**Robot vacuum cleaner with lidar, which also mops**

**Who and why**
- For homes with mixed hard floor and carpet, where nobody wants to sweep daily. We sell it under our brand with our existing station, which charges, empties and refills it.
- Made under contract: 100,000 a year.

**Size and mass**
- Passes under furniture with 110 mm of clearance.
- Turns on the spot within a 380 mm circle, soft bristles aside.
- At most 4.5 kg, empty.

**Cleaning**
- 15 kPa suction.
- Holds 200 ml of dust (150 g) and 50 ml of water.
- Presses the wet mop down with at least 4 N in total.
- Mops right up to the skirting on one side.
- Carries the wet mop at least 7 mm clear when it crosses carpet.

**Driving**
- 0.25 m/s; 2.5 hours per charge at a mean draw of 30 W.
- Crosses 14 mm thresholds.
- Registers a knock at 5 N or less, and stops before stairs.

**Station interface (fixed)**
- Two charging pins, 20 V, 67 mm apart and 58 mm above the floor, meeting the robot's rear.
- Refill nozzle for an 8 mm port, 17 mm left of centre, 58 mm up.
- Dust drawn out downward, on the centreline 33 mm behind the robot's centre.
- Two infrared homing beams.

**Care**
- Owners remove everything that clogs or wears without tools.
- Our service centres change the battery with a screwdriver.

**Environment and standards**
- Indoors, with hair, grit and spray from the mop.
- IEC 60335-2-2; laser Class 1 to IEC 60825-1.

**Maker**
- An injection moulder of small appliances with its own assembly line.
- No more than four slides in a mould.
- Assembly is by hand with electric screwdrivers.

# The design

**What the brief fixes**

Ready to run, the robot weighs about 4 kg, or 39 N. The worst wheel load is the whole loaded robot on one wheel, 41 N. The fan can pull 15 kPa on the walls of bin and inlet duct. The awkward state is a full bin and tank with the mop raised, because the rear then carries weight and has no support.

**Fitting a wide mop into a 380 mm circle**

1. **Round body, 325 mm across the bumper, with the wheels on its diameter.** A square front would reach into corners. Inside the 380 mm circle, though, a square nose 268 mm wide ends 134 mm ahead of the axle, and the caster's swivel circle, close in front of the battery, reaches 137 mm.

2. **Two spinning pads of 125 mm behind the wheels**, where they also wipe out the tyre tracks. One large pad between the station's dust port, which ends 39 mm behind the axle, and the circle could be only 190 − 39 = 151 mm across. Two pads at ±65 mm wipe 255 mm. They leave a 5 mm strip between them, and their outer edges set the turning circle at 337 mm.

3. **Battery ahead, bin in the middle, fan behind.** The brush roller lies 14 mm ahead of the axle and throws dirt up a short chimney into the bin. Air leaves through a filter, a flat duct and the fan.

4. **Lidar in a turret.** The deck is 82 mm high and the turret 99 mm. A scanner in the bumper would save 17 mm but see only forward, and the height limit doesn't demand it. Three scan slots leave posts about 5 mm wide.

**Keeping the tyres and the caster on the floor**

5. **Sprung wheel arms.** Fixed wheels would lose grip when the belly, 11 mm above the floor, rides onto a 14 mm sill. Each gear case is itself the swing arm, 52 mm long, and drops its wheel 25 mm. The spring pulls about 17 N on a 25.5 mm lever, which gives 17 × 25.5 / 52 = 8 N at the tyre. While mopping, the tyre carries an estimated 11 N, so the arms normally rest on their upper stops.

6. **A nose weight.** The sintered steel block of 88 × 28 × 19 mm weighs 0.31 kg and gives 3 N × 115 mm = 350 N mm about the axle. The dry centre of mass then lies an estimated 12.5 mm ahead of the axle. Without the block, a full bin and tank would leave next to nothing on the caster once the wet pads are raised.

**Lifting and swinging the pads**

7. **The mop motor also lifts.** A separate lift motor for each pad would add two motors and their leads. Instead, the last gear carries a face cam. Forward, its upright faces drive a pin through the spindle. In reverse, a wrap spring holds the pin's sleeve, and 120° of ramp at 24 mm pitch raises the pad 8 mm.

8. **The right pad swings out 60°** about a pivot 40 mm from its axis and reaches 4 mm past the bumper's side. A slide would need rails for 39 mm of travel in the spray; the pivot needs two round bearings. A torsion spring of 260 N mm lets the pad yield at 260 / 40 = 6.5 N.

**Torque: needed against given**

- Wheel: with the robot full and the pads raised, a tyre carries about 20 N and slips at 20 N × 0.8 × 34 mm = 0.54 N m; the drive peaks at 0.6 N m. Three 12:46 stages give 56:1, and at 80 rpm the robot does 0.28 m/s.
- Pad: 2.9 N × 42 mm at a friction of 1 needs 0.12 N m; 3 mN m × 56 × 0.8 gives 0.13 N m.
- Swing: an estimated 0.24 N m; 0.06 × 60/13 gives 0.28 N m before losses. This margin is thin: losses of a seventh use it up, so the motor must be stronger unless a measured load allows this one.
- Roller: an estimated 0.04 N m; 9 mN m × 5.7 × 0.85 gives 0.043 N m. That is under a tenth more, so the load on carpet has to be measured before this motor is settled.
- Lidar: an estimated 2 mN m; 0.5 mN m × 5.8 gives 2.9 mN m.

The wheel's peak puts 0.6 N m / 13.8 mm = 43 N on the last gear's teeth. At module 0.6 and 4 mm of face that is about 50 MPa, too much for acetal to bear again and again. The axle gear is therefore sintered steel and the gear before it sintered bronze. The first gear, lightly loaded, is acetal for quiet running.

**Materials and processes at 100,000 a year**

- Chassis, upper frame and wheel housings: moulded PC-ABS, for its toughness. Their tall walls are drafted for a straight pull.
- Lid, front panel and bumper: moulded ABS. The bumper needs three slides, for two windows and its inner lugs.
- Gear cases and covers of wheels and mops: PA6-GF30, which keeps the gear centres stiff beside a warm motor.
- Roller vanes: TPE injected over an ABS core. Four slides meet at the vane tips, which uses the maker's whole limit.
- Small steel gears: pressed and sintered, which suits bores that run straight through.
- Wheel axles: cold headed, with diameters stepping down from the head.
- Foam seals and rubber flaps: die cut, so they are flat.

Mouldings 300 mm wide may shrink unlike by some 0.4 mm. Three radial slots in the chassis therefore centre the upper frame, and its other five bosses have play.

**Bought parts**

Motors, fan, pump, battery, sensors, optical head, ball bearings, bushes, pins, magnets and screws are bought. The battery is 14.4 V, 5.2 Ah.

**Leads and hoses**

- Every module plugs into one main board above the battery. Plugs of different pitch keep the 14.4 V, 5 V and 3.3 V supplies apart.
- Leads run under the upper frame, with a loop at the swinging pad.
- Two hoses drip, one into the ring on each pad's holder. The pump doses only while the right pad is in.
- Contacts, refill valve and docking receivers sit on a rear panel screwed to the chassis. Only the key lead ties the top, and its loop lets the top be lifted 90 mm.

**Order of assembly**

1. Build and run the wheel, mop, roller and lidar modules.
2. Fit low sensors, swing and brush motors, pump, bumper switches and springs, and nose weight to the chassis.
3. Lay in the roller module and wheel arms, screw on the wheel housings and hook on the wheel springs.
4. Fit mop units, fan, tank, ducts, rear panel, main board and lidar.
5. Set in the bin, plug in the keys, lower the top and drive eight screws from below.
6. Add the bumper and its lower strip.
7. From below, fit battery, covers, caster, roller, guard, side brush and pads.

For service, the battery is under a cover with six screws, which comes off after the side brush. Boards, belt and the wheel, mop and lidar modules need the top off.

**Check against the brief**

- Height 110 mm: met, 99 mm.
- Turning circle 380 mm: met with the right pad in, 337 mm; missed with it out, 402 mm, so the robot has to draw it in before it turns.
- Mass 4.5 kg: met, 4.0 kg.
- Suction 15 kPa: the fan's rating; leakage at the roller is to be tested.
- Dust 200 ml: met, about 240 ml after filter and finger wells.
- Water 50 ml: met, about 55 ml above the dip tube's mouth.
- Mop force 4 N: met on a level floor, about 5.7 N. With the pads 1.2 mm lower, springs and weight give 5 N, but each cross pin bears on its cam with up to 0.12 N m / 5.25 mm = 23 N: the friction of both has to be worked out, and the pins need rollers if it takes over 1 N in all.
- Skirting on one side: met, on the right, 4 mm past the bumper.
- Mop clearance 7 mm: met on firm ground, 8 mm; to be tested on deep carpet, where the tyres sink in. More than 1 mm of that misses it, and the cam must then lift further.
- Speed 0.25 m/s: met, 0.28 m/s.
- Run time 2.5 h: 14.4 × 5.2 / 30 = 2.5 h, with no margin for ageing, so the pack needs cells of more than 2.6 Ah; to be tested. At full suction the fan's 60 W alone empties the pack in 75 minutes.
- Threshold 14 mm: to be tested. The ramps are laid out for 16 mm, but pads raised 8 mm will drag over the sill. Whether the tyres, at 8 N each, still pull it across has to be worked out; if not, the pads need more lift.
- Knock 5 N: missed at the turret, as told at the end. At the bumper, two springs at 1.74 N and two switches, pressed short of their levers' tips with 0.25 × 10.8 / 6.5 = 0.42 N each, make 4.3 N at full stroke; friction is to be tested.
- Stairs: the front sensors look down 25 mm ahead of the trailing caster's contact, but only 10 mm ahead of it just after the robot has backed up, until the caster swings round. Stopping takes an estimated 17 mm, to be tested. At full speed after backing up, the caster would thus pass the edge and the robot could fall on someone below. The controller, whose program isn't in the model yet, must therefore hold it to a quarter of its speed for the next 60 mm, eight times the caster's trail, by when the caster has swung round: it then stops within 17 / 4 = 4.3 mm. No sensor looks down at the rear, so the robot may back up only over floor it has just crossed.
- Station interface: met. The contacts are 67 mm apart, and their faces span 48.5 to 66.5 mm above the floor. The refill port is 17 mm left and 58 mm up, the dust port 33 mm behind the centre, and two receivers take the beams.
- No tools for wearing parts: missed for the moulded-on tyres, the lidar's belt and the drip hoses, which can't be changed by the owner; whether they may be left to the service centres is a question for the buyer. Bin, filter, roller, pads, caster and side brush come out by hand. A screw in the brush would need a driver, so two fingers of its hub snap into notches in the shaft. Each bends 0.3 mm with an estimated 4 N; over ramps of 45°, at a friction of 0.2, the brush comes off with 2 × 4 × 1.2 / 0.8 = 12 N. Its grip against carpet is to be tested.
- Battery by screwdriver: met, six screws hold its cover.
- Four slides: met, the roller vanes need the most, four.
- Assembly with screwdrivers: missed in part. Duct, tank, lid hinges, keys and brush tufts are welded, windows, magnets and the motors' pinions glued, and bearings are pressed in, so the line needs fixtures for all three. Whether the maker will add them has to be asked.
- Hair, grit and spray: to be tested. The wheels' gear cases are closed, but their axle bushes have no seals. Unless grit stays out, each needs a felt ring.
- Standards: to be tested. For laser Class 1, the output of the turret's head with its rotor stalled, and of the line lasers, has to be worked out.
- Volume of 100,000: the processes suit it; line capacity is to be tested.

One more weakness remains. The turret has no switch, so an edge between 82 and 99 mm high strikes it unsensed. That misses the 5 N knock, so the turret's cap must be sprung and work a switch below that force; its play has to be worked out, and its lead would be a second one that ties the top. The model below doesn't have this cap yet, which holds up its release.

design.py (build123d, millimetres) builds the pieces and their assembly, and ends with product, the parts list, where each made piece names the folder of its shop programs. Its other words: bodies: what moves as one, the first standing still; joins: how the copies of a body hold; joints: a tree, each at 0 in the pose drawn; stops: copies that meet at the end of a range; couples: gears, screws, belts and cables; followers: pushed along until they touch; rolls: how it runs on the floor; springs: their two ends; cables: drawn only; order: each copy with the way it comes from, and how far; show: about six seconds of the product at work; along: threaded on before the wire is fixed; bends: pressed aside as the other moves; limbs: a latch, tab or flap that bends as part of its piece; yearly: how many are made in a year; spec: the ratings, loads, sizes and flows of such a product; drives: what moves each axis; tools: tool points with their payload. Part 1 of 4:

FILE: design.py
"""Round robot vacuum with lidar, side brush, floating roller and two spinning, lifting mop pads, one of which swings out.
It drives toward -y; its right side is -x. Every moulding is drawn with its line of draw along its own z."""
import math
from functools import cache

from build123d import *


SKIN_WALL, WALL, RIB, DRAFT = 3, 2.5, 3.4, 0.6  # outer wall, inner walls, root of the tall walls, draft in degrees
FREE_DRAFT, LAND, LEAD_IN = 1, 2.9, 1.5  # draft where there is room; a press seat's straight length and the slope of the rest
CHAMFER = 0.4  # lead-in at the mouth of a bore and the tip of a spigot
PRESS = 0.08  # grip of a moulded seat; a shoulder or the next piece also traps what sits in it
FIRM = 0.1  # grip on a ball bearing or an axle bush, more than the 0.09 by which their seats stray
SMALL, LARGE = 2.2, 2.6  # the two thread-forming screws
SLIP = 0.6  # screw seats between wide mouldings that shrink unlike are this much longer than wide

# Skin
BAND_R, BAND_TOP = 162.5, 28  # the bumper's lower band
SKIN_R, SKIRT, RIM = 160.8, 19.3, 80.5  # outer wall: radius at its foot, foot, top
DECK_R, DECK, HEIGHT = 152.5, 82, 99
FLANGE_R = 155.8  # inner edge of the bumper's top
BUMPER_END, REAR_START = 12.5, 23.5  # y on either side of the gap in the wall
SEAM = [(89, -46.5), (110, -35)]  # the jog between lid and front panel
SEAM_GAP = 0.6
SEAM_BEVEL, SEAM_LIP = 1, DECK - 0.6  # the lid's edge falls back under this lip, so that it lifts past the front panel
LID_MARK = (0, 142)  # the sunk arrow where the lid is lifted
LIDAR = (0, -49.5)
CAP_R, CAP_FOOT_R, FUNNEL_R, FUNNEL_Z = 33.4, 36.3, 40.7, 80.2
SLOT_Z, SLOT_H, SLOT_HALF, SLOTS = 87.8, 9, 48, (-90, 30, 150)  # scan slots; angles from +x
KEY_W, KEY_BACK, KEY_TIP, KEY_FRONT = 50, -106.8, -115.8, -120.5
WINDOW_W, WINDOW_H, WINDOW_Z, COLLAR_R = 82.5, 37.5, 50.2, 154.5
RECESS = [(150.2, 85.5, 39, 7), (153.2, 96, 40, 8), (163, 99, 42.5, 9)]  # distance ahead, width, height, corner
SIDE_WINDOW = (24.3, 53.2, 45, 19.5)  # distance ahead, height, length, width
PANE_PLAY = 0.15  # all round the side window's pane

# Chassis and upper frame
UNDER, LEDGE, FLOOR, BELLY = 18.5, 19.5, 22, 11  # the chassis floor's underside, that of its front rim, its top; the bottom cover
FRONT_R, REAR_R, COVER_R = 154, 157.4, 141
CEILING, SEAT, PLATE, PANEL = 72.6, 75.5, 76.5, DECK - SKIN_WALL  # the upper frame's underside, its seats and its top; underside of the deck
FRAME_JOINT, WALL_JOINT, BULKHEAD = 64, 44, 62  # where the screw wells and the front walls of both frames meet; top of the inner walls
RIBS = [((0, -45.5), (78, -45.5), 60), ((27, -99), (27, -123), 31), ((40, -99), (40, -111), 31), ((70, -97), (100, -114), WALL_JOINT), ((42, 60), (42, 78), 47),
        ((20, -47), (20, -55), 55), ((50, -47), (50, -55), 55), ((68, -47), (68, -55), 55), ((119, 44), (147, 44), 55),
        ((40, -52), (40, -55), 55), ((56, -99), (56, -102), 55), ((140.8, 29), (143, 29.4), 40)]  # on both sides: from, to, top
PARTITIONS = [([(42, 78), (42, 133), (47, 139)], BULKHEAD), ([(-42, 78), (-42, 113), (-13, 146.5)], BULKHEAD), ([(66, 44), (119, 44)], 55),
              ([(118, 38.2), (118, 40)], 40)]  # round the fan; before the tank
REAR_COVER_R, REAR_COVER_Z, REAR_COVER_SCREWS = 153, UNDER - 2, [(74.5, 20), (-74.5, 20), (90, 102), (-95, 112)]
FRAME_SCREWS, FRAME_PILOT = [(68, -130.6), (-68, -130.6), (124, -81), (-124, -81), (148, 30), (-148, 30), (51, 142), (-58, 138)], 2  # each boss enters its well by this much
FRAME_GUIDES, FRAME_SLOT = [FRAME_SCREWS[k] for k in (2, 3, 6)], 5.6  # three wells end in radial slots this wide, which centre the upper frame however it shrinks
FRAME_SOCKET, FRAME_HOLE = 6.4, LARGE + 0.6  # the slots' length and the other sockets' diameter; the screws' holes, with the play of ISO 273 coarse
COVER_SCREWS = [(s * x, y) for x, y in ((27, -119), (77, -72), (58, -50)) for s in (1, -1)]
PANEL_SCREWS = [(s * x, y) for x, y in ((30, -135), (100, -95), (104, -58)) for s in (1, -1)]
CAP_EARS, CAP_EAR_R = (-20, 55, 125, 200), 41.5
HINGE_X, HINGE, HINGE_W, HINGE_PEG, HINGE_D, LID_OPEN = 84.8, (-63, 77.1), 8.4, 4.3, 3.4, 100
HINGE_PLAY = 0.7  # along each hinge arm's pegs, so that lid and upper frame may shrink unlike
LID_MAGNET = (0, 140)
KEY_BOARD_SCREWS, KEY_PEGS, KEY_SWITCHES = [(31, -110), (-31, -110)], [(12, -97), (-12, -97)], [(12, -113), (-12, -113)]

# The panel that meets the station
DOCK_HALF, DOCK_UNDER, DOCK_TOP, DOCK_SCREWS = 45, 64, 66.5, [(41, 146.5), (-13, 150)]  # half its width; underside and top of its flange
CONTACT_R, CONTACT_WAYS, CONTACT_SCREW = 161, (78, 102), 7  # charging contacts: their faces stand 0.5 proud of the wall; angles from +x; screw behind the face
CONTACT_STRIP = (0.5, 1.5, 12, 11, 18)  # thickness, bend radius, width, lengths of tab and face
VALVE, DOCK_EYES = (17, 58), (4.5, 56)  # x and z of the refill port, and of the two receivers that steer the robot backward onto the station
GRILLE = (21, 26, range(27, 46, 4))  # x, width, heights of the exhaust slots

# Lever microswitches
LEVER_HINGE, LEVER_T, LEVER_FREE, LEVER_STOP = (-5.4, 5.3), 0.3, 18, -0.8  # at its stop the lever's tip stands 5.3 from the holes, the last point at which a D2F may trip
SWITCH_H, SWITCH_CLAMP = 5.8, (-8.9, -1.75)  # its thickness, and the screw beside it whose washer head holds it on its pegs
DROP_REACH, BUMP_REACH = 8.9, 6.5  # how far from the lever's hinge the wheel arm and the bumper press it
DROP_END, BUMP_END = (LEVER_HINGE[1] + LEVER_T / 2 + reach * math.tan(math.radians(LEVER_STOP)) for reach in (DROP_REACH, BUMP_REACH))

# Bumper
BUMP, GUIDE_Y, KEEPER_X = 3, -148.5, 89  # its stroke; the pin that guides it; the two pins on which its springs seat it
LUG_R, LUG_W, LUGS = 155.8, 5.2, [(27, 10.5), (78, 11), (118, 10.5)]  # x of each screw, and its lug's reach behind it
YAW = math.degrees(BUMP / (KEEPER_X + LUGS[1][0]))  # a knock on one flank swings it about the far pin, and gives the near switch its whole stroke
REST, REST_TOP = (148.4, 160, -31, -27), FLOOR + 2.6  # the lugs that carry its ends
BUMP_SPRING_L, BUMP_SPRING_Z = 16, 24.7
COLLAR_WAY_W, COLLAR_WAY_R, COLLAR_WAY_TOP = 100, COLLAR_R - BUMP - 2, CEILING + 1  # the step in the upper frame under which the window's collar passes
CLIFF_WAY_DEPTH = 0.6  # the step in the strip that passes under the front cliff sensors

# Gearing
MODULE, SHIFT, BACKLASH, ADDENDUM, DEDENDUM = 0.6, 0.4, 0.06, 0.9, 1.1
PINION, WHEEL = 12, 46  # teeth of each of the three stages in wheel and mop
STAGE = MODULE * (PINION + WHEEL) / 2
GEAR_W, GEAR_STEP, GEAR_Z = 3, 3.5, 2.4  # face width, step from stage to stage, the first wheel's underside
CASE_WALL, CASE_TOP, CASE_R, NOSE_R = 1.6, 14, 16.5, 12.8
PIN, PIN_Z = 2, 0.8
STUB, SHOULDER, STUB_END = 7.8, 18, 20.5  # the pivot on a gear cover
CAN, MOTOR_SCREWS = 24.4, 17

# Wheel modules
TRACK, WHEEL_R, WHEEL_W, HUB_R, LUG_COUNT = 220, 34, 18, 29, 20
ARM, ARM_X, PIVOT_Z, DROP = 3 * STAGE, 120.5, 40, 30
ARM_TILT = math.degrees(math.asin((PIVOT_Z - WHEEL_R) / ARM))
PIVOT_Y = -ARM * math.cos(math.radians(ARM_TILT))
ARM_AXES = [(k * STAGE, 0) for k in range(4)]
ARM_SCREWS = [(k * STAGE, y) for k in (1.5, 2.5) for y in (14.4, -14.4)]
LEVER_R, LEVER_W, LEVER_PEG = 25.5, 6, 10.8
WELL, WELL_CORNERS, WELL_WALL, HOOD_UNDER, HOOD = (97.3, 141, -70, 38.5), (4, 10), 2.2, 55.2, 58
HOOD_SCREWS = [(110, -73), (144, -38.5), (132, 41.5)]
ANCHOR, ANCHOR_TOP, JOURNAL = (127.6, 26), 69.2, 27.4
HOOK_REACH = 2.75  # from the axis of the arm's peg, and of the housing's post, to the middle of the spring's wire behind it
GUSSET_T, GUSSET_L, GUSSET_TOP = 1.6, 9, 64.6  # stays the spring's post from behind, up to the hook
DROP_SWITCH, DROP_SEAT = (117, PIVOT_Y + LEVER_R * math.sin(math.radians(DROP)) + LEVER_W / 2 + DROP_END), HOOD + 2  # the arm presses it at full drop
WHEEL_MID = TRACK / 2 - ARM_X  # along the axle, from the arm's inner face
AXLE = [(9, -19, -17.5), (5.97, -17.5, 4.5), (5, 4.5, 13.4), (3.97, 13.4, 16.3)]  # diameter, from, to

# Caster
CASTER, TRAIL, CASTER_R, CASTER_W, FORK_R, FORK_TOP = (0, -120), 7.5, 9, 14, 17, 28.5
THRUST_D, THRUST_H, FORK_SKIRT_END = 6.4, 0.5, 12  # the narrow land on which the fork swivels under the chassis; how far its skirt reaches behind the stem
STEM, STEM_GROOVE, STEM_GUIDE = [(7, 18.4, 19.4), (4, 19.4, 48)], (3.24, 43.4, 45.3), 37  # diameter, from, to; top of the bore that guides it
SILL, SKID_Z = 16, 4  # ramps on the bottom cover and the fork lift the robot over a threshold this high
NOSE_RAMP, FORK_RAMP = [(-COVER_R, SILL + 1.3), (12 - COVER_R, BELLY)], [(-FORK_R, SILL + 0.8), (-2.5, SKID_Z)]  # y, z
WEIGHT, WEIGHT_SIZE, WEIGHT_Z, WEIGHT_SCREWS = (0, -115.3), (88, 28, 19), FORK_TOP + WALL, [(33.5, -108), (-33.5, -108)]

# Roller module
ROLLER, ROLLER_R, TUNNEL_R, TUNNEL_WALL, TUNNEL_X, TUNNEL_FOOT = (-14, 19), 19, 20.5, 1.8, 81.5, 11
FLOAT_PIVOT, FLOAT_DOWN, FLOAT_UP = (24, PIVOT_Z), 3, 4.5
IDLER_TEETH, ROLLER_TEETH = 27, 40
IDLER = (ROLLER[0], ROLLER[1] + MODULE * (IDLER_TEETH + ROLLER_TEETH) / 2)
ROLLER_MOTOR_WAY = 114
TUNNEL_SCREWS = [(ROLLER[0] + s * 19.5, 35) for s in (1, -1)]
ROLLER_COVER_SCREWS = [(ROLLER[0] + 12.7, 28.3), (ROLLER[0] - 12.7, 28.3), (-7.5, 55.3)]
ROLLER_CASE_TOP, CORE_FROM, CORE_TO, CORE_D, HEX = 11.2, -80, 77.3, 20.5, 10
VANES = (CORE_FROM + 5.5, CORE_TO - 1.5, 30, 30)  # from, to, angle in the middle, twist
CHIMNEY, CHIMNEY_TOP = (-30, 30, -5, 8), 46
GUARD_Z, MOUTH, LIP_TOP = 3, (-78, 77, -27.5, 1.8), 5.9
GUARD_RAMP = [(-40.3, 9.3), (-29.5, GUARD_Z)]  # at 30 degrees it lifts the module over a sill; with the module right down, its nose is still 2 above the skids
TONGUE_X, TONGUE_W, TONGUE_Y = 45, 8.2, (-37.75, -36.5)  # two fixed tongues in front: from, to
LATCH_X, LATCH_W, LATCH_ARM, LATCH_BARB, LATCH_Z = 29.5, 7, (17, 44, 10.8, 12.6), 0.8, TUNNEL_FOOT + 1.65  # two finger latches behind

# Side brush
BRUSH, BRUSH_R, BRUSH_ARMS = (-96, -89), 84, (30, 150, 270)
BRUSH_EARS, EAR_Z = (75, 165), 29  # angles of the gearmotor's ears; top of the low bosses
BRUSH_END, BRUSH_BARB, BRUSH_SHOULDER = 7.2, 10.6, BELLY + 0.8  # heights of the shaft's end, of the barbs that hold the hub on it, and of its shoulder

# Mop units
PAD, PAD_D, LIFT, SAG, CAM_PITCH = (65, 84), 125, 8, 1.2, 24  # a pad can sink SAG under the floor's level, so its spring always presses
SWING_PIVOT, SWING, YIELD = (-91, 54), 60, 25  # swung out, the pad stands 4 beyond the bumper
MOP_ARM = math.dist(SWING_PIVOT, (-PAD[0], PAD[1]))
MOP_WAY = math.degrees(math.atan2(PAD[1] - SWING_PIVOT[1], -PAD[0] - SWING_PIVOT[0]))
LEFT_PIVOT = (PAD[0], PAD[1] + MOP_ARM)
MOP_FOLD = math.sqrt(STAGE**2 - ((MOP_ARM - STAGE) / 2) ** 2)
MOP_AXES = [(0, 0), ((MOP_ARM - STAGE) / 2, MOP_FOLD), ((MOP_ARM + STAGE) / 2, MOP_FOLD), (MOP_ARM, 0)]
MOP_SCREWS, LIFT_SENSOR = [(17, -11), (MOP_ARM / 2, 27.8), (45.2, 15.9)], (19.8, 2)
MOP_Z, SLEEVE, SECTOR_Z = 44, 28, 36
SECTOR_TEETH, SECTOR_SPAN, SWING_TEETH, SWING_WAY, SWING_MOTOR_WAY = 60, (75, 153), 13, 144, 218
SWING_FORM, SWING_SHIFT = (0.8, 1, 1.25), 0.3  # module, addendum, dedendum: with all play taken up, the contact ratio is still 1.2
PEG_R, PEG_D, CASE_PEG, SECTOR_PEG = 19, 3.5, 125, 45  # the pegs that the swing spring bears on; angles from +x
CROSS_PIN_Z, CROSS_PIN, CAM_BORE, CAM_D, CAM_TOP = 61, (1.5, 16), 8.4, 12.6, 70
CAM_WEB, DRUM_D, DRUM_FLANGE = MOP_Z + GEAR_Z + 2 * GEAR_STEP + 2.2, 20, 23  # the lift sleeve stands on the cam gear's web
WRAP_WIRE, WRAP_COILS, WRAP_PEG, WRAP_PEG_D = 0.6, 9, (0, -13.6), 3.4  # the wrap spring on that sleeve, and its peg from the spindle
SPINDLE_BUSHES = (-9.6, 2.4)  # their undersides, from the gear case's floor
FINGER_R, SWING_STOP_D, SWING_WIRE = 22.5, 5, 1.5  # the sector's finger, the posts that end its swing, the swing spring
STOP_STAY = (13, -48)  # length and way of the rib that stays the inner post against the bin's well
LIFT_SENSOR_Z, LIFT_SENSOR_GAP = CASE_TOP + 9.6, 2  # its light guide reaches over sleeve and cam, to this far from the raised spindle's tip
SPINDLE_D, SPINDLE_HEX, SPINDLE_Z, SPINDLE_LEAD = 3.99, 6, (9, 15, 64), 1.2  # plated, it is the 4 h6 that the bushes need
PAD_SPRING_Z = (15.8, 33.2)
DRIPS = [(47.5, 103), (-47.5, 103)]

# Air and water
BIN, BIN_NOSE, BIN_FOOT, NOSE_FOOT, BIN_TOP, BIN_WALL = (-64, 64, 13, 58), (-34, 34, -8, 24), 23.5, 55, 74, 1.6  # 270 ml
BIN_LID, BIN_SEAL, BIN_OPEN = BIN_TOP + 1, 1.6, 197  # the lid's underside; its foam, which the catch squeezes by a third
BIN_HINGE, BIN_LUG, BIN_LID_LUG = (61.6, 71.6), (42, 46), (46.3, 50.3)  # y and z of the pins; x of the bin's lugs, and of the lid's
CATCH_W, HOOK_W, CATCH_Y, CATCH_Z, HOOK_PLAY = 14, 7, (-11.6, -10.1), 66, 0.12  # the lid's catch: widths of blade and hook, the blade's faces, the barb's height
CATCH_REACH, DETENT_Y, DETENT_Z = 1.4, -12.3, 63.3  # hook and thumb lip stand so far off the blade; in the robot the lip clicks under a rib
GRIP_X, GRIP_Y, GRIP = 12.6, 31, (18, 24, 15)  # two finger wells: width, length, depth
SPOUT_Z, INLET_FLAP, INLET_HINGE, INLET_OPEN = 49.3, (-29.8, 29.8, -6, 8), -3.8, 70
BIN_WELL, FILTER_W, FILTER_H, FILTER_Z = CEILING - 0.3, 76, 20, 60
PORT, FLAP, FLAP_T = (-11, 11, 27, 39), (-14, 14, 19, 42), 2
BIN_MAGNET, BIN_SENSOR, BIN_SENSOR_Z = (58.3, 33), (73, 33), 25  # level with the magnet and 8.5 from it, the sensor finds 7 mT
FAN, FAN_Z, FAN_TOP, FAN_EARS = (0, 100), 24, 46, [(-36, 8), (-22, -31), (30, -27)]
DUCT_Y, DUCT_Z, DUCT_TOP, DUCT_SCREWS = 61.5, 48, CEILING - 0.1, [(45, 68), (-45, 68)]
EXHAUST, EXHAUST_SCREW = (6, 36, 138.2), (1, 146)
TANK, TANK_TOP, TANK_WALL = [(71, 49), (143, 49), (134.5, 71), (118.5, 96), (99.5, 113), (98.5, 84), (71, 62)], 60, 3
TANK_SCREWS, TANK_NIPPLES, TANK_VENT, ELBOW_WAY = [(92, 43.5), (118, 44)], [(108, 91), (116, 70)], (128, 60), 140
PUMP, PUMP_PORTS, HOSE_Z, SPEAKER = (-42, 133), (10, -35, -100), 68, (-71, 119)  # the ports: inlet, left and right outlet

# Lidar
LIDAR_Z, BEARING_Z, BELT_Z, ROTOR_TOP = 63, 67, 70.5, 76.3
LIDAR_MOTOR, ROTOR_R, PULLEY_R, BELT = (-44, 23.5), 29, 5, 1.5
LIDAR_SCREWS = [(30, -28.5), (-30, -28.5), (40, 1.5), (-40, 1.5)]
TABS, TAB_R, TAB_W, INDEX_W = 15, 21.6, 4.5, 2  # the ring that gives the angle; the one narrow tab marks zero
HOOD_BOSSES, HEAD_SCREWS, EYES = [(0, 23.5), (0, -23.5)], [(14, 17), (-14, 17)], (16, 89.5)

# Battery, boards and sensors
BATTERY, BATTERY_SIZE, POCKET_TOP = (0, -77), (135, 38, 38), 52
BATTERY_LEAD, BATTERY_SLOT = (-40, -61.5), (26, 7)  # the slot passes a JST PHR-11 plug, 23.8 x 4.5
BOARD, BOARD_NOTCH, BOARD_Z = (-80, 80, -125, -62), (44, -87), 59
BOARD_SCREWS = [(63, -76), (-63, -76), (56, -106), (-56, -106)]
SOCKETS = {  # on the main board
    "fan": (54.5, -66), "left mop": (68, -66), "roller": (75.5, -66), "bin": (52, -75), "dock": (52, -79.3), "left lift": (74, -75), "contacts": (53, -85), "left wheel": (71, -84),
    "left drop": (76, -92), "left cliff": (76, -99.5), "carpet": (76, -108), "left bump": (76, -115.5), "left front cliff": (52, -121), "obstacle": (42.5, -121),
    "lidar motor": (-51, -66), "right mop": (-59, -66), "swing": (-67, -66), "pump": (-75, -66), "lidar": (-52, -74.5), "right lift": (-74, -75), "speaker": (-50, -84),
    "side brush": (-58, -84), "right wheel": (-71, -84), "right drop": (-76, -92), "right cliff": (-76, -99.5), "wall": (-76, -108), "right bump": (-76, -115.5),
    "right front cliff": (-52, -121), "keys": (-42, -121), "battery": (-40, -93),
}
PH, ZH, PICO = 2, 1.5, 1.25  # pitch of the JST PH, JST ZH and Molex PicoBlade plugs
PLUG_Z, LOOM_Z = BOARD_Z + 7, 71  # leads rise from their plugs and run under the upper frame
KEY_BOARD, KEY_LEAD = (-35, 35, -123, -102), (0, -106)
FRONT_CLIFF_R, FRONT_CLIFF_WAY = 145.1, 18  # at the rim, 25 ahead of where the caster stands; the robot stops in 17
FRONT_CLIFF = (FRONT_CLIFF_R * math.sin(math.radians(FRONT_CLIFF_WAY)), -FRONT_CLIFF_R * math.cos(math.radians(FRONT_CLIFF_WAY)))
CLIFF_RISE = LEDGE - BELLY - 1  # the front pair lies flush with the rim's underside, above any sill
CLIFFS = [(*FRONT_CLIFF, FRONT_CLIFF_WAY, CLIFF_RISE), (-FRONT_CLIFF[0], FRONT_CLIFF[1], 180 - FRONT_CLIFF_WAY, CLIFF_RISE), (147.5, -12, 90, 0), (-147.5, -12, 90, 0)]  # x, y, way to the ear, rise
CLIFF_SIZE, CLIFF_EAR, CARPET = (20, 9), 14, (92, -88)
EYE_SCREWS, EYE_Y, EYE_Z = [(49, -124), (-49, -124)], -139, 50
WALL_SENSOR = (-136, -24)

TOP, BOTTOM = (Align.CENTER, Align.CENTER, Align.MAX), (Align.CENTER, Align.CENTER, Align.MIN)
AHEAD = Plane.XZ  # z points forward
RIGHTWARD = Plane((0, 0, 0), x_dir=(0, -1, 0), z_dir=(-1, 0, 0))
LEFTWARD = Plane.YZ  # x and y are the robot's y and z


# Sketches and features


def polar(r, angle, about=(0, 0)):
    return (about[0] + r * math.cos(math.radians(angle)), about[1] + r * math.sin(math.radians(angle)))


def bearing_to(a, b):
    return math.degrees(math.atan2(b[1] - a[1], b[0] - a[0]))


def both(points):
    return [(s * x, y) for x, y in points for s in (1, -1)]


def moved(points, by):
    return [(x + by[0], y + by[1]) for x, y in points]


def disc(d, *places):
    with BuildSketch() as sketch:
        with Locations(*(places or [(0, 0)])):
            Circle(d / 2)
    return sketch.sketch


def tile(w, h, r=0, *places):
    with BuildSketch() as sketch:
        with Locations(*(places or [(0, 0)])):
            RectangleRounded(w, h, r) if r else Rectangle(w, h)
    return sketch.sketch


def patch(x0, x1, y0, y1, r=0, grow=0):
    return tile(x1 - x0 + 2 * grow, y1 - y0 + 2 * grow, r and r + grow, ((x0 + x1) / 2, (y0 + y1) / 2))


def shape(points, r=0):
    turn = sum(a[0] * b[1] - a[1] * b[0] for a, b in zip(points, [*points[1:], points[0]]))
    with BuildSketch() as sketch:
        Polygon(*(points if turn > 0 else points[::-1]), align=None)
        if r:
            fillet(sketch.vertices(), r)
    return sketch.sketch


def hexagon(flats):
    return shape([polar(flats / math.sqrt(3), 60 * k) for k in range(6)])


def hull(*circles):
    """The taut outline round circles (centre, radius), given counter-clockwise."""
    pairs = list(zip(circles, circles[1:] + circles[:1]))
    normals = [bearing_to(a, b) - math.degrees(math.acos((r - s) / math.dist(a, b))) for (a, r), (b, s) in pairs]
    with BuildSketch() as sketch:
        with BuildLine():
            for k, ((a, r), (b, s)) in enumerate(pairs):
                start, sweep = normals[k - 1], (normals[k] - normals[k - 1]) % 360
                ThreePointArc(*(polar(r, start + sweep * f, a) for f in (0, 0.5, 1)))
                Line(polar(r, normals[k], a), polar(s, normals[k], b))
        make_face()
    return sketch.sketch


def slot(a, b, d):
    return hull((a, d / 2), (b, d / 2))


def arc_slot(about, r, start, end, d):
    with BuildSketch() as sketch:
        with BuildLine(mode=Mode.PRIVATE) as path:
            CenterArc(about, r, start, end - start)
        SlotArc(path.edge(), d)
    return sketch.sketch


def wedge(r, start, end):
    return disc(2 * r) & shape([(0, 0), *(polar(2 * r, start + (end - start) * k / 4) for k in range(5))])


def bar(a, b, width):
    """A square-ended strip from a to b, which overruns both by half its width."""
    return tile(math.dist(a, b) + width, width, 0, Pos((a[0] + b[0]) / 2, (a[1] + b[1]) / 2) * Rot(0, 0, bearing_to(a, b)))


def arc_bar(about, r, start, end, width):
    return Pos(about) * (wedge(r + width / 2, start, end) - disc(2 * r - width))


def teeth(count, shift=0, form=(MODULE, ADDENDUM, DEDENDUM)):
    """An involute spur gear, 20 degrees, with a tooth on +x."""
    module, addendum, dedendum = form
    pitch, pressure = module * count / 2, math.radians(20)
    base, root, tip = pitch * math.cos(pressure), pitch + module * (shift - dedendum), pitch + module * (shift + addendum)
    thick = module * (math.pi / 2 + 2 * shift * math.tan(pressure)) - BACKLASH
    involute = lambda a: math.tan(a) - a
    half = lambda r: math.degrees(thick / (2 * pitch) + involute(pressure) - involute(math.acos(min(base / r, 1))))
    start = max(base, root)
    radii, edges = (start, (2 * start + tip) / 3, tip), []
    for a in (360 * k / count for k in range(count)):
        rise, fall = [polar(r, a - half(r)) for r in radii], [polar(r, a + half(r)) for r in radii[::-1]]
        corners = [fall[-1], *([polar(root, a + half(start)), polar(root, a + 360 / count - half(start))] if root < base else []), polar(start, a + 360 / count - half(start))]
        edges += [Edge.make_three_point_arc(*rise), Edge.make_line(rise[-1], fall[0]), Edge.make_three_point_arc(*fall)]
        edges += [Edge.make_line(p, q) for p, q in zip(corners, corners[1:])]
    return Sketch([Face(Wire(edges))])


def meshing(turn, count, at, other_count, other_at):
    """The angle of the gear that meshes with one which stands at turn."""
    way = bearing_to(at, other_at)
    return way + 180 - 180 / other_count + (way - turn) * count / other_count


def drawn(sketch, z0, z1, draft=DRAFT, on=Plane.XY):
    """The solids of a sketch at z0, drawn to z1 and narrowing by the draft on the way."""
    solids = []
    for face in sketch.faces():
        face = face if face.normal_at().Z > 0 else -face
        solid = Solid.extrude_taper(face, (0, 0, abs(z1 - z0)), draft) if draft else Solid.extrude(face, (0, 0, abs(z1 - z0)))
        solids.append(on.location * Pos(0, 0, z0) * (solid if z1 > z0 else solid.mirror(Plane.XY)))
    return Part(Compound(solids).wrapped)


def pad(sketch, z0, z1, draft=DRAFT, on=Plane.XY):
    add(drawn(sketch, z0, z1, draft, on))


def pocket(sketch, z0, z1, draft=DRAFT, on=Plane.XY):
    add(drawn(sketch, z0, z1, draft, on), mode=Mode.SUBTRACT)


def hole(sketch, z0, z1, on=Plane.XY):
    pocket(sketch, z0, z1, 0, on)


def spun(profile, angle=360):
    """The solid of a profile (r, z), or of its sketch, turned about z."""
    return Solid.revolve(Plane.XZ * (profile if isinstance(profile, Sketch) else shape(profile)).face(), angle, Axis.Z)


def land_and_cone(d, root, end, way, lead):
    """A straight land, a gentle cone and a lead-in; way is 1 where they open and -1 where they narrow."""
    edge = end - math.copysign(lead, end - root)
    cone = max(abs(edge - root) - LAND, 0)
    r = d / 2 + way * cone * math.tan(math.radians(LEAD_IN))
    land = [(d / 2, root + math.copysign(LAND, end - root))] if cone else []
    return spun([(0, root), (d / 2, root), *land, (r, edge), (r + way * lead, end), (0, end)])


def seat(d, floor, mouth, centre=(0, 0)):
    """A bore that grips at its floor and opens toward its mouth."""
    add(Pos(centre) * land_and_cone(d, floor, mouth, 1, CHAMFER), mode=Mode.SUBTRACT)


def spigot(d, root, tip, lead=CHAMFER):
    add(land_and_cone(d, root, tip, -1, lead))


def lead_in(d, places, mouth, depth):
    """Chamfers the mouths of bores; depth is negative where they run down."""
    cone = spun([(0, mouth), (d / 2 + abs(depth), mouth), (d / 2 - 0.1, mouth + depth + math.copysign(0.1, depth)), (0, mouth + depth + math.copysign(0.1, depth))])
    add([Pos(at) * cone for at in places], mode=Mode.SUBTRACT)


def bosses(places, z0, z1, screw=LARGE, depth=7.5, pilot_draft=0):
    """Screw bosses from z0 to z1, with their pilot holes."""
    pad(disc(2.15 * screw, *places), z0, z1)
    pocket(disc(0.8 * screw, *places), z1, z1 - math.copysign(depth, z1 - z0), pilot_draft)


def posts(places, top):
    """Tall bosses on the chassis floor, cored from below."""
    pad(disc(8, *places), FLOOR, top)
    pocket(disc(4.6, *places), UNDER, top - 9)
    hole(disc(0.8 * LARGE, *places), top, top - 7.5)


def clearance(screw, places):
    return disc(screw + 0.3, *places)


def slip_slots(width, places, centre):
    """Short slots that point at centre: they locate a piece there, and leave its shrinkage free."""
    return Sketch() + [slot(*(polar(s * SLIP / 2, bearing_to(centre, at), at) for s in (1, -1)), width) for at in places]


def under_ramp(ramp, lift=0):
    """All that lies ahead of and under a ramp, given as two points (y, z)."""
    (y0, z0), (y1, z1) = ramp
    dy, dz = y1 - y0, z1 - z0
    return drawn(shape([(y0 - dy, z0 - dz + lift), (y1 + dy, z1 + dz + lift), (y0 - dy, z1 + dz + lift)]), -BAND_R, BAND_R, 0, LEFTWARD)


def skin(inset):
    """The drafted drum of the outer wall, made smaller by inset."""
    return drawn(disc(2 * (SKIN_R - inset)), SKIRT, RIM)


def behind_bumper():
    return drawn(patch(-200, 200, BUMPER_END - 0.7, 200), DECK, SKIRT - 5)


def before_rear_wall():
    return drawn(patch(-200, 200, -200, REAR_START + 0.5), SKIRT - 20, DECK + 20)


LUG_SCREWS = [(x, -math.sqrt(LUG_R**2 - x**2)) for x, _ in LUGS]
LUG_FACES = [y + reach for (_, y), (_, reach) in zip(LUG_SCREWS, LUGS)]
BUMP_SWITCH = (LUGS[1][0] - BUMP_REACH - LEVER_HINGE[0], LUG_FACES[1] + BUMP + BUMP_END)
KEEPERS = both([(KEEPER_X, -math.sqrt(GUIDE_Y**2 - KEEPER_X**2))])
BUMP_CLAMP = (BUMP_SWITCH[0] + SWITCH_CLAMP[0], BUMP_SWITCH[1] + SWITCH_CLAMP[1])
DROP_CLAMP = (DROP_SWITCH[0] + SWITCH_CLAMP[0], DROP_SWITCH[1] + SWITCH_CLAMP[1])
SWING_STOPS = [polar(FINGER_R, SECTOR_PEG - 2 * math.degrees(math.asin((SWING_STOP_D + 0.1) / 2 / FINGER_R)), SWING_PIVOT),
               polar(21, SECTOR_SPAN[1] + SWING + math.degrees(math.asin(SWING_STOP_D / 2 / 21)), SWING_PIVOT)]
CAP_SCREWS = [polar(CAP_EAR_R, a, LIDAR) for a in CAP_EARS]
CONTACT_SCREWS = [polar(CONTACT_R - CONTACT_SCREW, a) for a in CONTACT_WAYS]
CONTACTS = [Pos(*polar(CONTACT_R, a), DOCK_TOP) * Rot(0, 0, a - 90) for a in CONTACT_WAYS]
CLIFF_SCREWS = [polar(CLIFF_EAR, a, (x, y)) for x, y, a, _ in CLIFFS]
CARPET_SCREW = polar(13, -20, CARPET)
BRUSH_SCREWS = [polar(19, a, BRUSH) for a in (90 - BRUSH_EARS[0], BRUSH_EARS[1])]
SWING_PINION = polar(SWING_FORM[0] * (SECTOR_TEETH + SWING_TEETH) / 2, SWING_WAY, SWING_PIVOT)
SWING_EARS = [(14, 10), (14, -10)]
SWING_SCREWS = [polar(y, SWING_MOTOR_WAY + 90, polar(x, SWING_MOTOR_WAY, SWING_PINION)) for x, y in SWING_EARS]
PUMP_EARS = [polar(14, 60), polar(14, 240)]
LOW_SCREWS = [*CLIFF_SCREWS[2:], CARPET_SCREW, *SWING_SCREWS, *moved(PUMP_EARS, PUMP)]
ROLLER_MOTOR = polar(STAGE, ROLLER_MOTOR_WAY, IDLER)


# Shells


def switch_pins(x, y):
    return disc(1.9, (x - 3.25, y), (x + 3.25, y))


def cliff_openings(cliffs):
    return tile(CLIFF_SIZE[0] + 0.4, CLIFF_SIZE[1] + 0.4, 1, *[Pos(x, y) * Rot(0, 0, a) for x, y, a, _ in cliffs])


def well(grow=0):
    """The left wheel's well, with small corners inside and large ones outside."""
    with BuildSketch() as sketch:
        add(patch(*WELL, 0, grow))
        for end, r in zip((0, -1), WELL_CORNERS):
            fillet(sketch.vertices().group_by(Axis.X)[end], r + grow)
    return sketch.sketch


def wheel_wells(grow=0):
    return well(grow) + well(grow).mirror(Plane.YZ)


def rim_walls(r, *spans):
    """Lengths of wall on the left, between angles from +x, and their likes on the right."""
    return Sketch() + [arc_bar((0, 0), r - RIB / 2 - 0.2, *span, RIB) for start, end in spans for span in ((start, end), (180 - end, 180 - start))]


def pivot_seats(side):
    """The split bearings between chassis and wheel housing: the arm's sleeve and stub, and the roller module's peg."""
    inner, outer = (side * (WELL[0] - 1), side * (WELL[0] + 8)), (side * (WELL[1] - 4), side * (WELL[1] + 1))
    hole(disc(JOURNAL + 0.3, (PIVOT_Y, PIVOT_Z)) + disc(5.3, FLOAT_PIVOT), *inner, LEFTWARD)
    hole(disc(STUB + 0.3, (PIVOT_Y, PIVOT_Z)), *outer, LEFTWARD)


def keeper_ways():
    """The roller housing's two keepers pass through these."""
    return tile(LATCH_W + 7.6, 10, 1, *both([(LATCH_X, 10.1)]))


def rear_floor_openings():
    """The port through which the station empties the bin, the swinging spindle's slot, and the speaker's holes."""
    sound = disc(2.4, SPEAKER, *(polar(r, a + r * 6, SPEAKER) for r in (5, 9.5) for a in range(0, 360, 60)))
    return patch(*FLAP, 3, 1) + arc_slot(SWING_PIVOT, MOP_ARM, MOP_WAY, MOP_WAY + SWING, 16) + sound


def stem_socket(top):
    """The caster stem's bore, up to top. Its lips have a ramp on either side, so that the stem goes in and comes out with about 25 N."""
    d, z0, z1 = STEM_GROOVE
    r, lip = STEM[1][0] / 2 + 0.08, d / 2 + 0.05
    profile = [(r + 0.07 + CHAMFER, FORK_TOP), (r + 0.07, FORK_TOP + CHAMFER), (r, z0 + 0.2), (lip, z0 + 0.7), (lip, z1 - 0.5), (r + 0.1, z1 + 0.2)]
    profile = [(r, z) for r, z in profile if z <= top]
    return Pos(CASTER) * spun([(0, FORK_TOP), *profile, (0, profile[-1][1])])


def frame_sockets():
    """Three slots that locate the upper frame's bosses, and five round sockets that only seat them."""
    slots = [slot(*(polar(s * (FRAME_SOCKET - FRAME_SLOT) / 2, bearing_to((0, 0), at), at) for s in (1, -1)), FRAME_SLOT) for at in FRAME_GUIDES]
    return disc(FRAME_SOCKET, *(at for at in FRAME_SCREWS if at not in FRAME_GUIDES)) + slots


def make_chassis():
    """Carries every module; hidden by the covers"""
    length, width, _ = BATTERY_SIZE
    bay = lambda grow: tile(length + 2 + 2 * grow, width + 2 + 2 * grow, 2 + grow, BATTERY)
    spring_x, spring_end, bay_top = LUGS[0][0], LUG_FACES[0] + BUMP_SPRING_L, POCKET_TOP + 3.2
    with BuildPart() as chassis:
        rear = disc(2 * REAR_R) & patch(-200, 200, 20, 200)
        pad(disc(2 * FRONT_R) + rear + tile(10, 10, 2, *both([(REST[0] - 0.8, REST[3] - 1)])), LEDGE, FLOOR, 0)  # with a tab under each end of the bumper
        pad(disc(2 * COVER_R) + rear, UNDER, LEDGE, 0)
        # rim walls, in lengths between the bumper's lugs and the modules; ribs and partitions
        pad(rim_walls(FRONT_R, (-50.5, -44), (-34.5, -30)), FLOOR, WALL_JOINT)
        pad(rim_walls(FRONT_R, (2.5, 10.5)) + rim_walls(REAR_R, (11.5, 54.5)) + arc_bar((0, 0), REAR_R - RIB / 2 - 0.2, 107.5, 130, RIB), FLOOR, CEILING - 0.3)
        pocket(wedge(BAND_R, 132, 148), CEILING, MOP_Z - 1)  # the swung mop unit passes here
        pad(arc_bar((0, 0), REAR_R - RIB / 2 - 0.3, 94, 109, RIB - 0.4), FLOOR, FAN_TOP)
        for a, b, top in RIBS:
            pad(bar(a, b, RIB) + bar((-a[0], a[1]), (-b[0], b[1]), RIB), FLOOR, top)
        add([drawn(bar(a, b, RIB), FLOOR, top) for line, top in PARTITIONS for a, b in zip(line, line[1:])])
        # wheel wells, bin well, battery bay, caster well
        pad(wheel_wells(0.2), FLOOR, PIVOT_Z)
        pocket(wheel_wells(-WELL_WALL), PIVOT_Z, UNDER)
        pad(patch(*BIN, 10, 3.1), FLOOR, BIN_WELL)
        pocket(patch(*BIN, 10, 0.5), BIN_WELL, FLOOR)
        pocket(patch(-37, 37, 0, BIN[2] + 1), BIN_WELL, 41)
        pocket(tile(LATCH_W + 9.2, BIN[2], 0, *both([(LATCH_X + 0.2, BIN[2] / 2 + 1)])), BIN_WELL, FLOOR)  # the roller housing's keepers pass here
        pocket(patch(-51.5, 51.5, BIN[3] - 2, BIN[3] + 5), BIN_WELL, 47)
        pocket(tile(8, 7.6, 0, (BIN[1] + 2, BIN_SENSOR[1])), BIN_WELL, BIN_SENSOR_Z - 0.3)  # the Hall sensor reaches through to the bin
        pad(tile(3, 30, 1, *both([(45, 35)])), FLOOR, BIN_FOOT)
        pad(tile(4, 2.5, 0, *both([(45, BIN[2] - 0.8)])), FLOOR, FILTER_Z + 6)  # ribs that wedge the bin against the filter's seal
        pad(patch(*FLAP, 3, 3), FLOOR, BIN_FOOT - 0.2)
        hole(patch(*FLAP, 3, 1), FLOOR, BIN_FOOT)
        pad(bay(RIB), FLOOR, bay_top)
        pad(disc(2 * (FORK_R + 4), CASTER), FLOOR, FORK_TOP + WALL)
        pad(disc(9, CASTER), FORK_TOP + WALL, STEM_GUIDE)
        pad((disc(7.4, CASTER) & tile(9, 3.6, 0, CASTER)) - tile(2.2, 9, 0, CASTER), STEM_GUIDE, STEM_GROOVE[2] + 0.2)  # two fingers snap into the stem's groove
        pocket(bay(0), UNDER, POCKET_TOP)
        pocket(disc(2 * FORK_R + 3, CASTER), UNDER, FORK_TOP)
        add(stem_socket(STEM[1][2]), mode=Mode.SUBTRACT)
        hole(tile(*BATTERY_SLOT, 1.5, BATTERY_LEAD), POCKET_TOP, bay_top)
        # rings for the mop units' pivots, open toward their leads, and the collar that keeps the left unit from swinging
        for pivot, lead in ((SWING_PIVOT, 10), (LEFT_PIVOT, 190)):
            pad(arc_bar(pivot, SLEEVE / 2 + 1.12, lead + 42, lead + 318, 2.5), FLOOR, SECTOR_Z - 0.1)
        lead_in(SLEEVE + 0.04, [SWING_PIVOT, LEFT_PIVOT], SECTOR_Z - 0.1, -CHAMFER)
        hole(disc(4.1, SWING_PINION), FLOOR, FLOOR - 2)  # locates the swing motor under its shaft
        inner_stop, outer_stop = SWING_STOPS
        pad(disc(SWING_STOP_D + 0.3, inner_stop) + slot(outer_stop, (outer_stop[0], WELL[3] + 1), SWING_STOP_D + 0.25), FLOOR, SECTOR_Z + GEAR_W - 0.1)
        pad(bar(inner_stop, polar(*STOP_STAY, inner_stop), WALL), FLOOR, SECTOR_Z - 0.5)
        pad(disc(20.5, PAD), FLOOR, MOP_Z - 7.5)
        pocket(disc(16, PAD), UNDER, MOP_Z - 10)
        hole(disc(11.8, PAD), MOP_Z - 10, MOP_Z - 7.5)
        pad(disc(33.4, SPEAKER), FLOOR, EAR_Z)
        pocket(disc(28.4, SPEAKER), EAR_Z, FLOOR)
        hole(disc(25, SPEAKER), FLOOR - 1, FLOOR)
        pad(disc(6, *DRIPS), FLOOR, FLOOR + 8)
        pocket(disc(3.24, *DRIPS), UNDER, FLOOR + 8)  # the hoses pass right through
        # bumper: spring channels, switch pins
        pad(tile(9, 14, 0, *both([(spring_x, spring_end - 4.5)])), FLOOR, FLOOR + 6)
        pocket(tile(5.6, 20, 0, *both([(spring_x, spring_end - 9.94)])), FLOOR + 6, FLOOR)
        pad(switch_pins(*BUMP_SWITCH) + switch_pins(-BUMP_SWITCH[0], BUMP_SWITCH[1]), FLOOR, FLOOR + 5, 0)
        bosses(both([BUMP_CLAMP]), FLOOR, FLOOR + SWITCH_H, SMALL)
        # screw wells for the upper frame, posts and bosses
        pad(disc(10, *FRAME_SCREWS), FLOOR, FRAME_JOINT + FRAME_PILOT)
        pocket(frame_sockets(), FRAME_JOINT + FRAME_PILOT, FRAME_JOINT, 0)
        lead_in(FRAME_SLOT, FRAME_SCREWS, FRAME_JOINT + FRAME_PILOT, -1)
        pocket(disc(FRAME_SOCKET + 1.6, *FRAME_SCREWS), CEILING, FRAME_JOINT + FRAME_PILOT)  # the rim walls end clear of the bosses
        pocket(disc(6.6, *FRAME_SCREWS), UNDER, FRAME_JOINT - WALL)
        hole(disc(FRAME_HOLE, *FRAME_SCREWS), FRAME_JOINT - WALL, FRAME_JOINT)
        posts(both(HOOD_SCREWS), HOOD_UNDER)
        posts(BOARD_SCREWS[2:], BOARD_Z)
        posts(moved(LIDAR_SCREWS[2:], LIDAR), LIDAR_Z)
        posts(EYE_SCREWS, EYE_Z)
        posts(DUCT_SCREWS, DUCT_Z)
        posts([EXHAUST_SCREW], FAN_TOP)
        posts(TANK_SCREWS, TANK_TOP)
        posts(DOCK_SCREWS, DOCK_UNDER)
        pocket(wheel_wells(0.2), HOOD, PIVOT_Z)
        bosses(BOARD_SCREWS[:2], bay_top, BOARD_Z, depth=5.9)  # blind, over the battery
        bosses(moved(LIDAR_SCREWS[:2], LIDAR), bay_top, LIDAR_Z)
        bosses([*BRUSH_SCREWS, *moved(FAN_EARS, FAN)], FLOOR, EAR_Z)
        bosses(WEIGHT_SCREWS, FLOOR, WEIGHT_Z)
        bosses(LOW_SCREWS, FLOOR, EAR_Z, SMALL)
        bosses(CLIFF_SCREWS[:2], FLOOR, EAR_Z + CLIFF_RISE, SMALL)
        bosses([BIN_SENSOR], FLOOR, BIN_SENSOR_Z, SMALL, BIN_SENSOR_Z - UNDER)
        pad(disc(5.6, *COVER_SCREWS), FLOOR, EAR_Z - 1)
        hole(disc(0.8 * LARGE, *COVER_SCREWS), UNDER, UNDER + 7.2)
        pad(disc(11.4, *REAR_COVER_SCREWS), FLOOR, FLOOR + 2.2)
        pad(disc(5.6, *REAR_COVER_SCREWS), FLOOR + 2.2, EAR_Z + 1)
        pocket(disc(8.4, *REAR_COVER_SCREWS), UNDER, FLOOR)
        hole(disc(0.8 * LARGE, *REAR_COVER_SCREWS), FLOOR, FLOOR + 6.8)
        for side in (1, -1):
            pivot_seats(side)
        # openings in the floor
        openings = [
            patch(-96.5, 96.5, -39, 9.8, 2) + patch(-52, 52, -42, -30, 1.5) + keeper_ways(),  # roller module
            rear_floor_openings(),
            cliff_openings(CLIFFS),
            disc(16.4, CARPET),
            disc(10.4, BRUSH),
            slot((0, GUIDE_Y - 0.3), (0, GUIDE_Y + BUMP), 4.2),
            tile(5.4, BUMP + 4.5, 1, *moved(KEEPERS, (0, (BUMP + 0.5) / 2))),
            *(slot((x, y - 4), (x, y + BUMP - 1.82 + (abs(x) > KEEPER_X)), 8.5) for x, y in both(LUG_SCREWS)),  # their ends take a knock off the bumper's pins and switches
        ]
        hole(Sketch() + openings, UNDER, FLOOR)
    return chassis.part

def make_bottom_cover():
    """Tray under the front half that shuts the battery in"""
    outline = lambda inset: (disc(2 * (COVER_R - inset)) & patch(-200, 200, -200, -62 - inset)) + patch(-96 + inset, 96 - inset, -70, -43 - inset, 4 - inset)
    length, width, _ = BATTERY_SIZE
    with BuildPart() as cover:
        pad(outline(0), UNDER, BELLY, 3)
        add(under_ramp(NOSE_RAMP), mode=Mode.SUBTRACT)
        add(drawn(outline(2.7), UNDER, BELLY + SKIN_WALL, 3) - under_ramp(NOSE_RAMP, SKIN_WALL), mode=Mode.SUBTRACT)
        add(drawn(tile(2.4, 22, 0, *both([(30, -55)])), BELLY, SKID_Z, FREE_DRAFT) - under_ramp([(-65, BELLY), (-46, SKID_Z)]))  # skids before the roller
        hole(tile(length + 1, width - 8, 2, BATTERY), BELLY + 2, BELLY + SKIN_WALL)
        pad(disc(10.4, *COVER_SCREWS), BELLY + SKIN_WALL, UNDER)
        pocket(disc(5.8, *COVER_SCREWS), BELLY, UNDER - 2)
        pad(tile(length - 10, 2, 0, *moved([(0, width / 2 + 1.5), (0, -width / 2 - 1.5)], BATTERY)), BELLY + SKIN_WALL, UNDER - 1)
        pad(tile(2, 56, 0, *both([(110, -80)])) & outline(1), BELLY + SKIN_WALL, UNDER - 0.3)
        pad(tile(2, 12, 0, *((x, -51) for x in (-80, -40, -14, 14, 40, 80))) + tile(2, 70, 0, *both([(71.6, -88)])), BELLY + SKIN_WALL, UNDER - 0.3)
        hole(clearance(LARGE, COVER_SCREWS), UNDER - 2, UNDER)
        hole(disc(16.4, CARPET) + disc(10.4, BRUSH), BELLY, BELLY + SKIN_WALL)
        pocket(disc(2 * FORK_R + 1.6, CASTER), BELLY, UNDER)
    return cover.part


def make_nose_weight():
    """Keeps the caster on the floor when bin and tank are full and the wet pads are lifted"""
    length, width, height = WEIGHT_SIZE
    origin = (-WEIGHT[0], -WEIGHT[1])
    with BuildPart() as weight:
        pad(tile(length, width, 3), 0, height, 0)
        hole(disc(9.3, *moved([CASTER], origin)) + clearance(LARGE, moved(WEIGHT_SCREWS, origin)), 0, height)
    return weight.part


def make_rear_cover():
    """Keeps the pads' spray out of the chassis's screw wells and cores"""
    with BuildPart() as cover:
        pad(disc(2 * REAR_COVER_R) & (patch(-200, 200, WELL[3] + 1, 200) + patch(-WELL[0], WELL[0], BIN[2], 50, 3)), UNDER, REAR_COVER_Z, 10)
        pad(disc(8.1, *REAR_COVER_SCREWS), UNDER, FLOOR)
        pocket(disc(5.4, *REAR_COVER_SCREWS), REAR_COVER_Z, FLOOR - 2)
        hole(rear_floor_openings() + keeper_ways() + disc(16, PAD) + disc(3.4, *DRIPS) + clearance(LARGE, REAR_COVER_SCREWS), REAR_COVER_Z, FLOOR)
    return cover.part


def bin_outline(grow=0):
    return patch(*BIN, 10, grow) + patch(*BIN_NOSE, 5, grow)


def rear_openings():
    """Exhaust slots, the refill port and the eyes of the docking receivers"""
    x, width, heights = GRILLE
    return tile(width, 2.6, 1, *((x, z) for z in heights)) + disc(8, VALVE) + disc(5.05, *both([DOCK_EYES]))


def dock_room(grow=0, top=DOCK_TOP):
    """The part of the rear wall that the dock panel takes."""
    return drawn(patch(-DOCK_HALF - grow, DOCK_HALF + grow, 120, 200), SKIRT, top + grow)


def make_dock_panel():
    """Carries all that meets the station. It is screwed to the chassis, so no hose or lead of these ties the top"""
    thick, bend, width, tab, _ = CONTACT_STRIP
    bed = shape([(-tab - 0.2, -thick), (-bend - thick, -thick), (-thick, -bend - thick), (1, -bend - thick), (1, 1), (-tab - 0.2, 1)])
    with BuildPart() as panel:
        add(skin(0) - skin(SKIN_WALL))
        pad(disc(2 * (SKIN_R - 2)) - disc(2 * (CONTACT_R - tab - 2.5)) + disc(7.6, *DOCK_SCREWS), DOCK_UNDER, DOCK_TOP, 0)
        add(dock_room(), mode=Mode.INTERSECT)
        pad(Sketch() + [slot(at, polar(SKIN_R - 3.4, a), 4.8) for at, a in zip(CONTACT_SCREWS, CONTACT_WAYS)], DOCK_UNDER, DOCK_TOP - 8.5)
        add([place * drawn(bed, -width / 2 - 0.1, width / 2 + 0.1, 0, LEFTWARD) for place in CONTACTS], mode=Mode.SUBTRACT)
        pocket(disc(0.8 * SMALL, *CONTACT_SCREWS), DOCK_TOP, DOCK_TOP - 7.3)
        hole(clearance(LARGE, DOCK_SCREWS), DOCK_UNDER, DOCK_TOP)
        hole(rear_openings(), -DECK_R, -BAND_R, AHEAD)
    return panel.part


def collar_way():
    """The room that the bumper's window collar takes in a knock"""
    return drawn(patch(-COLLAR_WAY_W / 2, COLLAR_WAY_W / 2, -200, -100) - disc(2 * COLLAR_WAY_R), CEILING, COLLAR_WAY_TOP)


def make_upper_frame():
    """The rear wall with its rim, and the plate under the deck."""
    hinge_y, hinge_z = HINGE
    panel_seats = lambda width: slip_slots(width, PANEL_SCREWS, LIDAR)  # they centre the front panel on the turret
    with BuildPart() as frame:
        add(skin(0))
        fillet(frame.edges().group_by(Axis.Z)[-1], 1.5)
        add(skin(SKIN_WALL) & drawn(disc(400), SKIRT, RIM - 2.5, 0), mode=Mode.SUBTRACT)
        pad(disc(2 * (DECK_R + 2.8)), RIM - 2.5, CEILING)
        pocket(disc(2 * (DECK_R + 0.8)), RIM, CEILING)
        add([before_rear_wall(), dock_room(0.3)], mode=Mode.SUBTRACT)
        pad(disc(2 * (DECK_R + 1.2)), CEILING, PLATE, 0)
        add(collar_way(), mode=Mode.SUBTRACT)
        # inner wall behind the bumper, bosses, and the seats of turret cap and key board
        pad(rim_walls(DECK_R + 1.2, (-59.5, -35.3)), CEILING, WALL_JOINT)
        pad(rim_walls(DECK_R + 1.2, (-29.5, -20)), CEILING, HOOD + 0.5)
        hole(disc(2 * CAP_EAR_R + 8, LIDAR) + patch(*KEY_BOARD, 2, 0.4), SEAT, PLATE)
        hole(panel_seats(4.8), CEILING, CEILING + 1)
        hole(panel_seats(5.1), SEAT, PLATE)
        pad(tile(1.6, 26, 0, (ROTOR_R + 4.6, LIDAR[1])), CEILING, LIDAR_Z + 5.4)  # keeps the loom off the lidar's rotor
        bosses(FRAME_SCREWS, CEILING, FRAME_JOINT)
        pad(tile(CATCH_W - 4, 2, 0, (0, DETENT_Y - 1)), CEILING, DETENT_Z)  # holds the bin down with about 7 N
        pad(disc(4.8, *CAP_SCREWS, *KEY_BOARD_SCREWS), CEILING, CEILING - 4.2)
        hole(disc(0.8 * SMALL, *CAP_SCREWS, *KEY_BOARD_SCREWS), SEAT, SEAT - 6)
        pad(disc(12, SWING_PIVOT, LEFT_PIVOT), CEILING, MOP_Z + SHOULDER + 0.15)
        pocket(disc(STUB + 0.2, SWING_PIVOT, LEFT_PIVOT), MOP_Z + SHOULDER, CEILING)
        lead_in(STUB + 0.2, [SWING_PIVOT, LEFT_PIVOT], MOP_Z + SHOULDER + 0.15, 0.6)
        # saddles for the lid's pegs, and the magnet's seat
        saddle = HINGE_W + 2 * HINGE_PEG + HINGE_PLAY
        pad(tile(saddle, HINGE_D + 4.3, 0, *both([(HINGE_X, hinge_y)])), PLATE, hinge_z + 1.2)
        hole(tile(saddle, HINGE_D + 0.2, 0, *both([(HINGE_X, hinge_y)])), hinge_z - HINGE_D / 2 - 0.1, PANEL)
        hole(tile(HINGE_W + HINGE_PLAY, 37, 0, *both([(HINGE_X, hinge_y + 7.5)])), CEILING, PANEL)
        hole(disc(6.05, LID_MAGNET), PLATE - 2, PLATE)
        bin_way = bin_outline(0.8) + patch(-51.5, 51.5, 50, 61.2) + tile(10.3, 10, 0, *both([(46.35, BIN_HINGE[0] - 1.8)])) + patch(-CATCH_W / 2 - 0.8, CATCH_W / 2 + 0.8, DETENT_Y, 0)
        hole(disc(64, LIDAR) + bin_way + tile(12, 8, 1, KEY_LEAD) + panel_seats(SMALL + 0.3), CEILING, PLATE)
    return frame.part


def ahead_of_seam(shift):
    (x0, y0), (x1, y1) = SEAM
    half = [(x0, y0 + shift), (x1, y1 + shift), (200, y1 + shift), (200, -200)]
    return shape(half + [(-x, y) for x, y in half[::-1]])


def seam_bevel():
    """All that lies ahead of and under the lid's bevelled edge"""
    return Solid.extrude((Pos(0, 0, SEAM_LIP) * ahead_of_seam(SEAM_GAP / 2)).face(), (0, SEAM_BEVEL, PLATE - SEAM_LIP))


def deck(funnel_foot):
    """The whole deck, before it is parted into lid and front panel."""
    with BuildPart() as plate:
        pad(disc(2 * DECK_R), PLATE, DECK)
        fillet(plate.edges().group_by(Axis.Z)[-1], 0.8)
        pocket(disc(2 * (DECK_R - 2)), PLATE, PANEL)
        add(Pos(LIDAR) * spun([(0, PLATE), (funnel_foot, PLATE), (funnel_foot, FUNNEL_Z), (FUNNEL_R, DECK), (0, DECK)]), mode=Mode.SUBTRACT)
    return plate.part


def make_lid():
    with BuildPart() as lid:
        add(deck(38.5))
        hole(ahead_of_seam(SEAM_GAP / 2), PLATE, DECK)
        add(seam_bevel(), mode=Mode.SUBTRACT)
        hole(shape([polar(2.4, a, LID_MARK) for a in (90, 210, 330)]), DECK - 0.3, DECK)
        # ribs, the hinge arms' seats and the magnet's cup
        for y, half in ((2, 144), (35, 140), (68, 128), (112, 94)):
            pad(tile(2 * half, 1.6, 0, (0, y)), PANEL, PLATE + 0.5, 1)
        pad(tile(1.6, 110, 0, *both([(72, 57)])), PANEL, PLATE + 0.5, 1)
        pad(tile(1.2, 12, 0, *both([(HINGE_X + s * (HINGE_W / 2 + 0.6), -33) for s in (1, -1)])), PANEL, PANEL - 2, 0)
        pad(disc(8.6, LID_MAGNET), PANEL, PLATE + 0.2)
        hole(disc(6.05, LID_MAGNET), PLATE + 0.2, PLATE + 2.2)
    return lid.part


def make_lid_hinge():
    """A swan neck that lifts the lid over the turret; its spoke meets the front panel at LID_OPEN"""
    inner, outer, spoke, half = 17.7, 24.5, 3.7, HINGE_W / 2
    rise, edge = PANEL - HINGE[1], SEAM[0][1] - SEAM_GAP / 2 - HINGE[0]
    way = math.degrees(math.atan2(rise, edge) - math.asin(spoke / 2 / math.hypot(rise, edge))) - LID_OPEN
    neck = (wedge(outer, way - 14, 0) - disc(2 * inner)) + patch(inner, 36, -0.4, rise)
    fan = hull(((0, 0), spoke / 2), *((polar(inner + 2, a), spoke / 2) for a in (way - 8, way)))
    cores = arc_slot((0, 0), (inner + outer) / 2, way - 7, -5, 2.2) + slot(polar(7, way - 4), polar(inner + 3, way - 4), 1.6)
    with BuildPart() as arm:
        for side in (1, -1):
            pad(neck, 0, side * half)
            pad(fan, 0, side * half)
            hole(cores, side * half, side * 1.3)
            pad(disc(HINGE_D), side * half, side * (half + HINGE_PEG), FREE_DRAFT)
    return arm.part


def key_outline(grow=0):
    half = KEY_W / 2 + grow
    with BuildSketch() as sketch:
        with BuildLine():
            ThreePointArc((-half, KEY_TIP - grow / 2), (0, KEY_FRONT - grow), (half, KEY_TIP - grow / 2))
            Polyline((half, KEY_TIP - grow / 2), (half - 3.5, KEY_BACK + grow), (3.5 - half, KEY_BACK + grow), (-half, KEY_TIP - grow / 2))
        make_face()
        fillet(sketch.vertices().group_by(Axis.Y)[-1], 5 + grow)
        fillet(sketch.vertices().group_by(Axis.Y)[0], max(0.8 + grow, 0.5))
    return sketch.sketch


def make_front_panel():
    with BuildPart() as panel:
        add(deck(37.1))
        add(drawn(ahead_of_seam(-SEAM_GAP / 2), PLATE, DECK, 0), mode=Mode.INTERSECT)
        hole(key_outline(0.3), PANEL, DECK)
        # bosses, ribs and the keys' pegs; the panel also keeps the lid's pegs in their saddles
        bosses(PANEL_SCREWS, PANEL, SEAT, SMALL, 5.2, DRAFT)
        pad(tile(1.6, 72, 0, *both([(62, -92)])), PANEL, PLATE + 0.5, 1)
        pad(disc(2.44, *KEY_PEGS), PANEL, PANEL - 2, 0)
    return panel.part
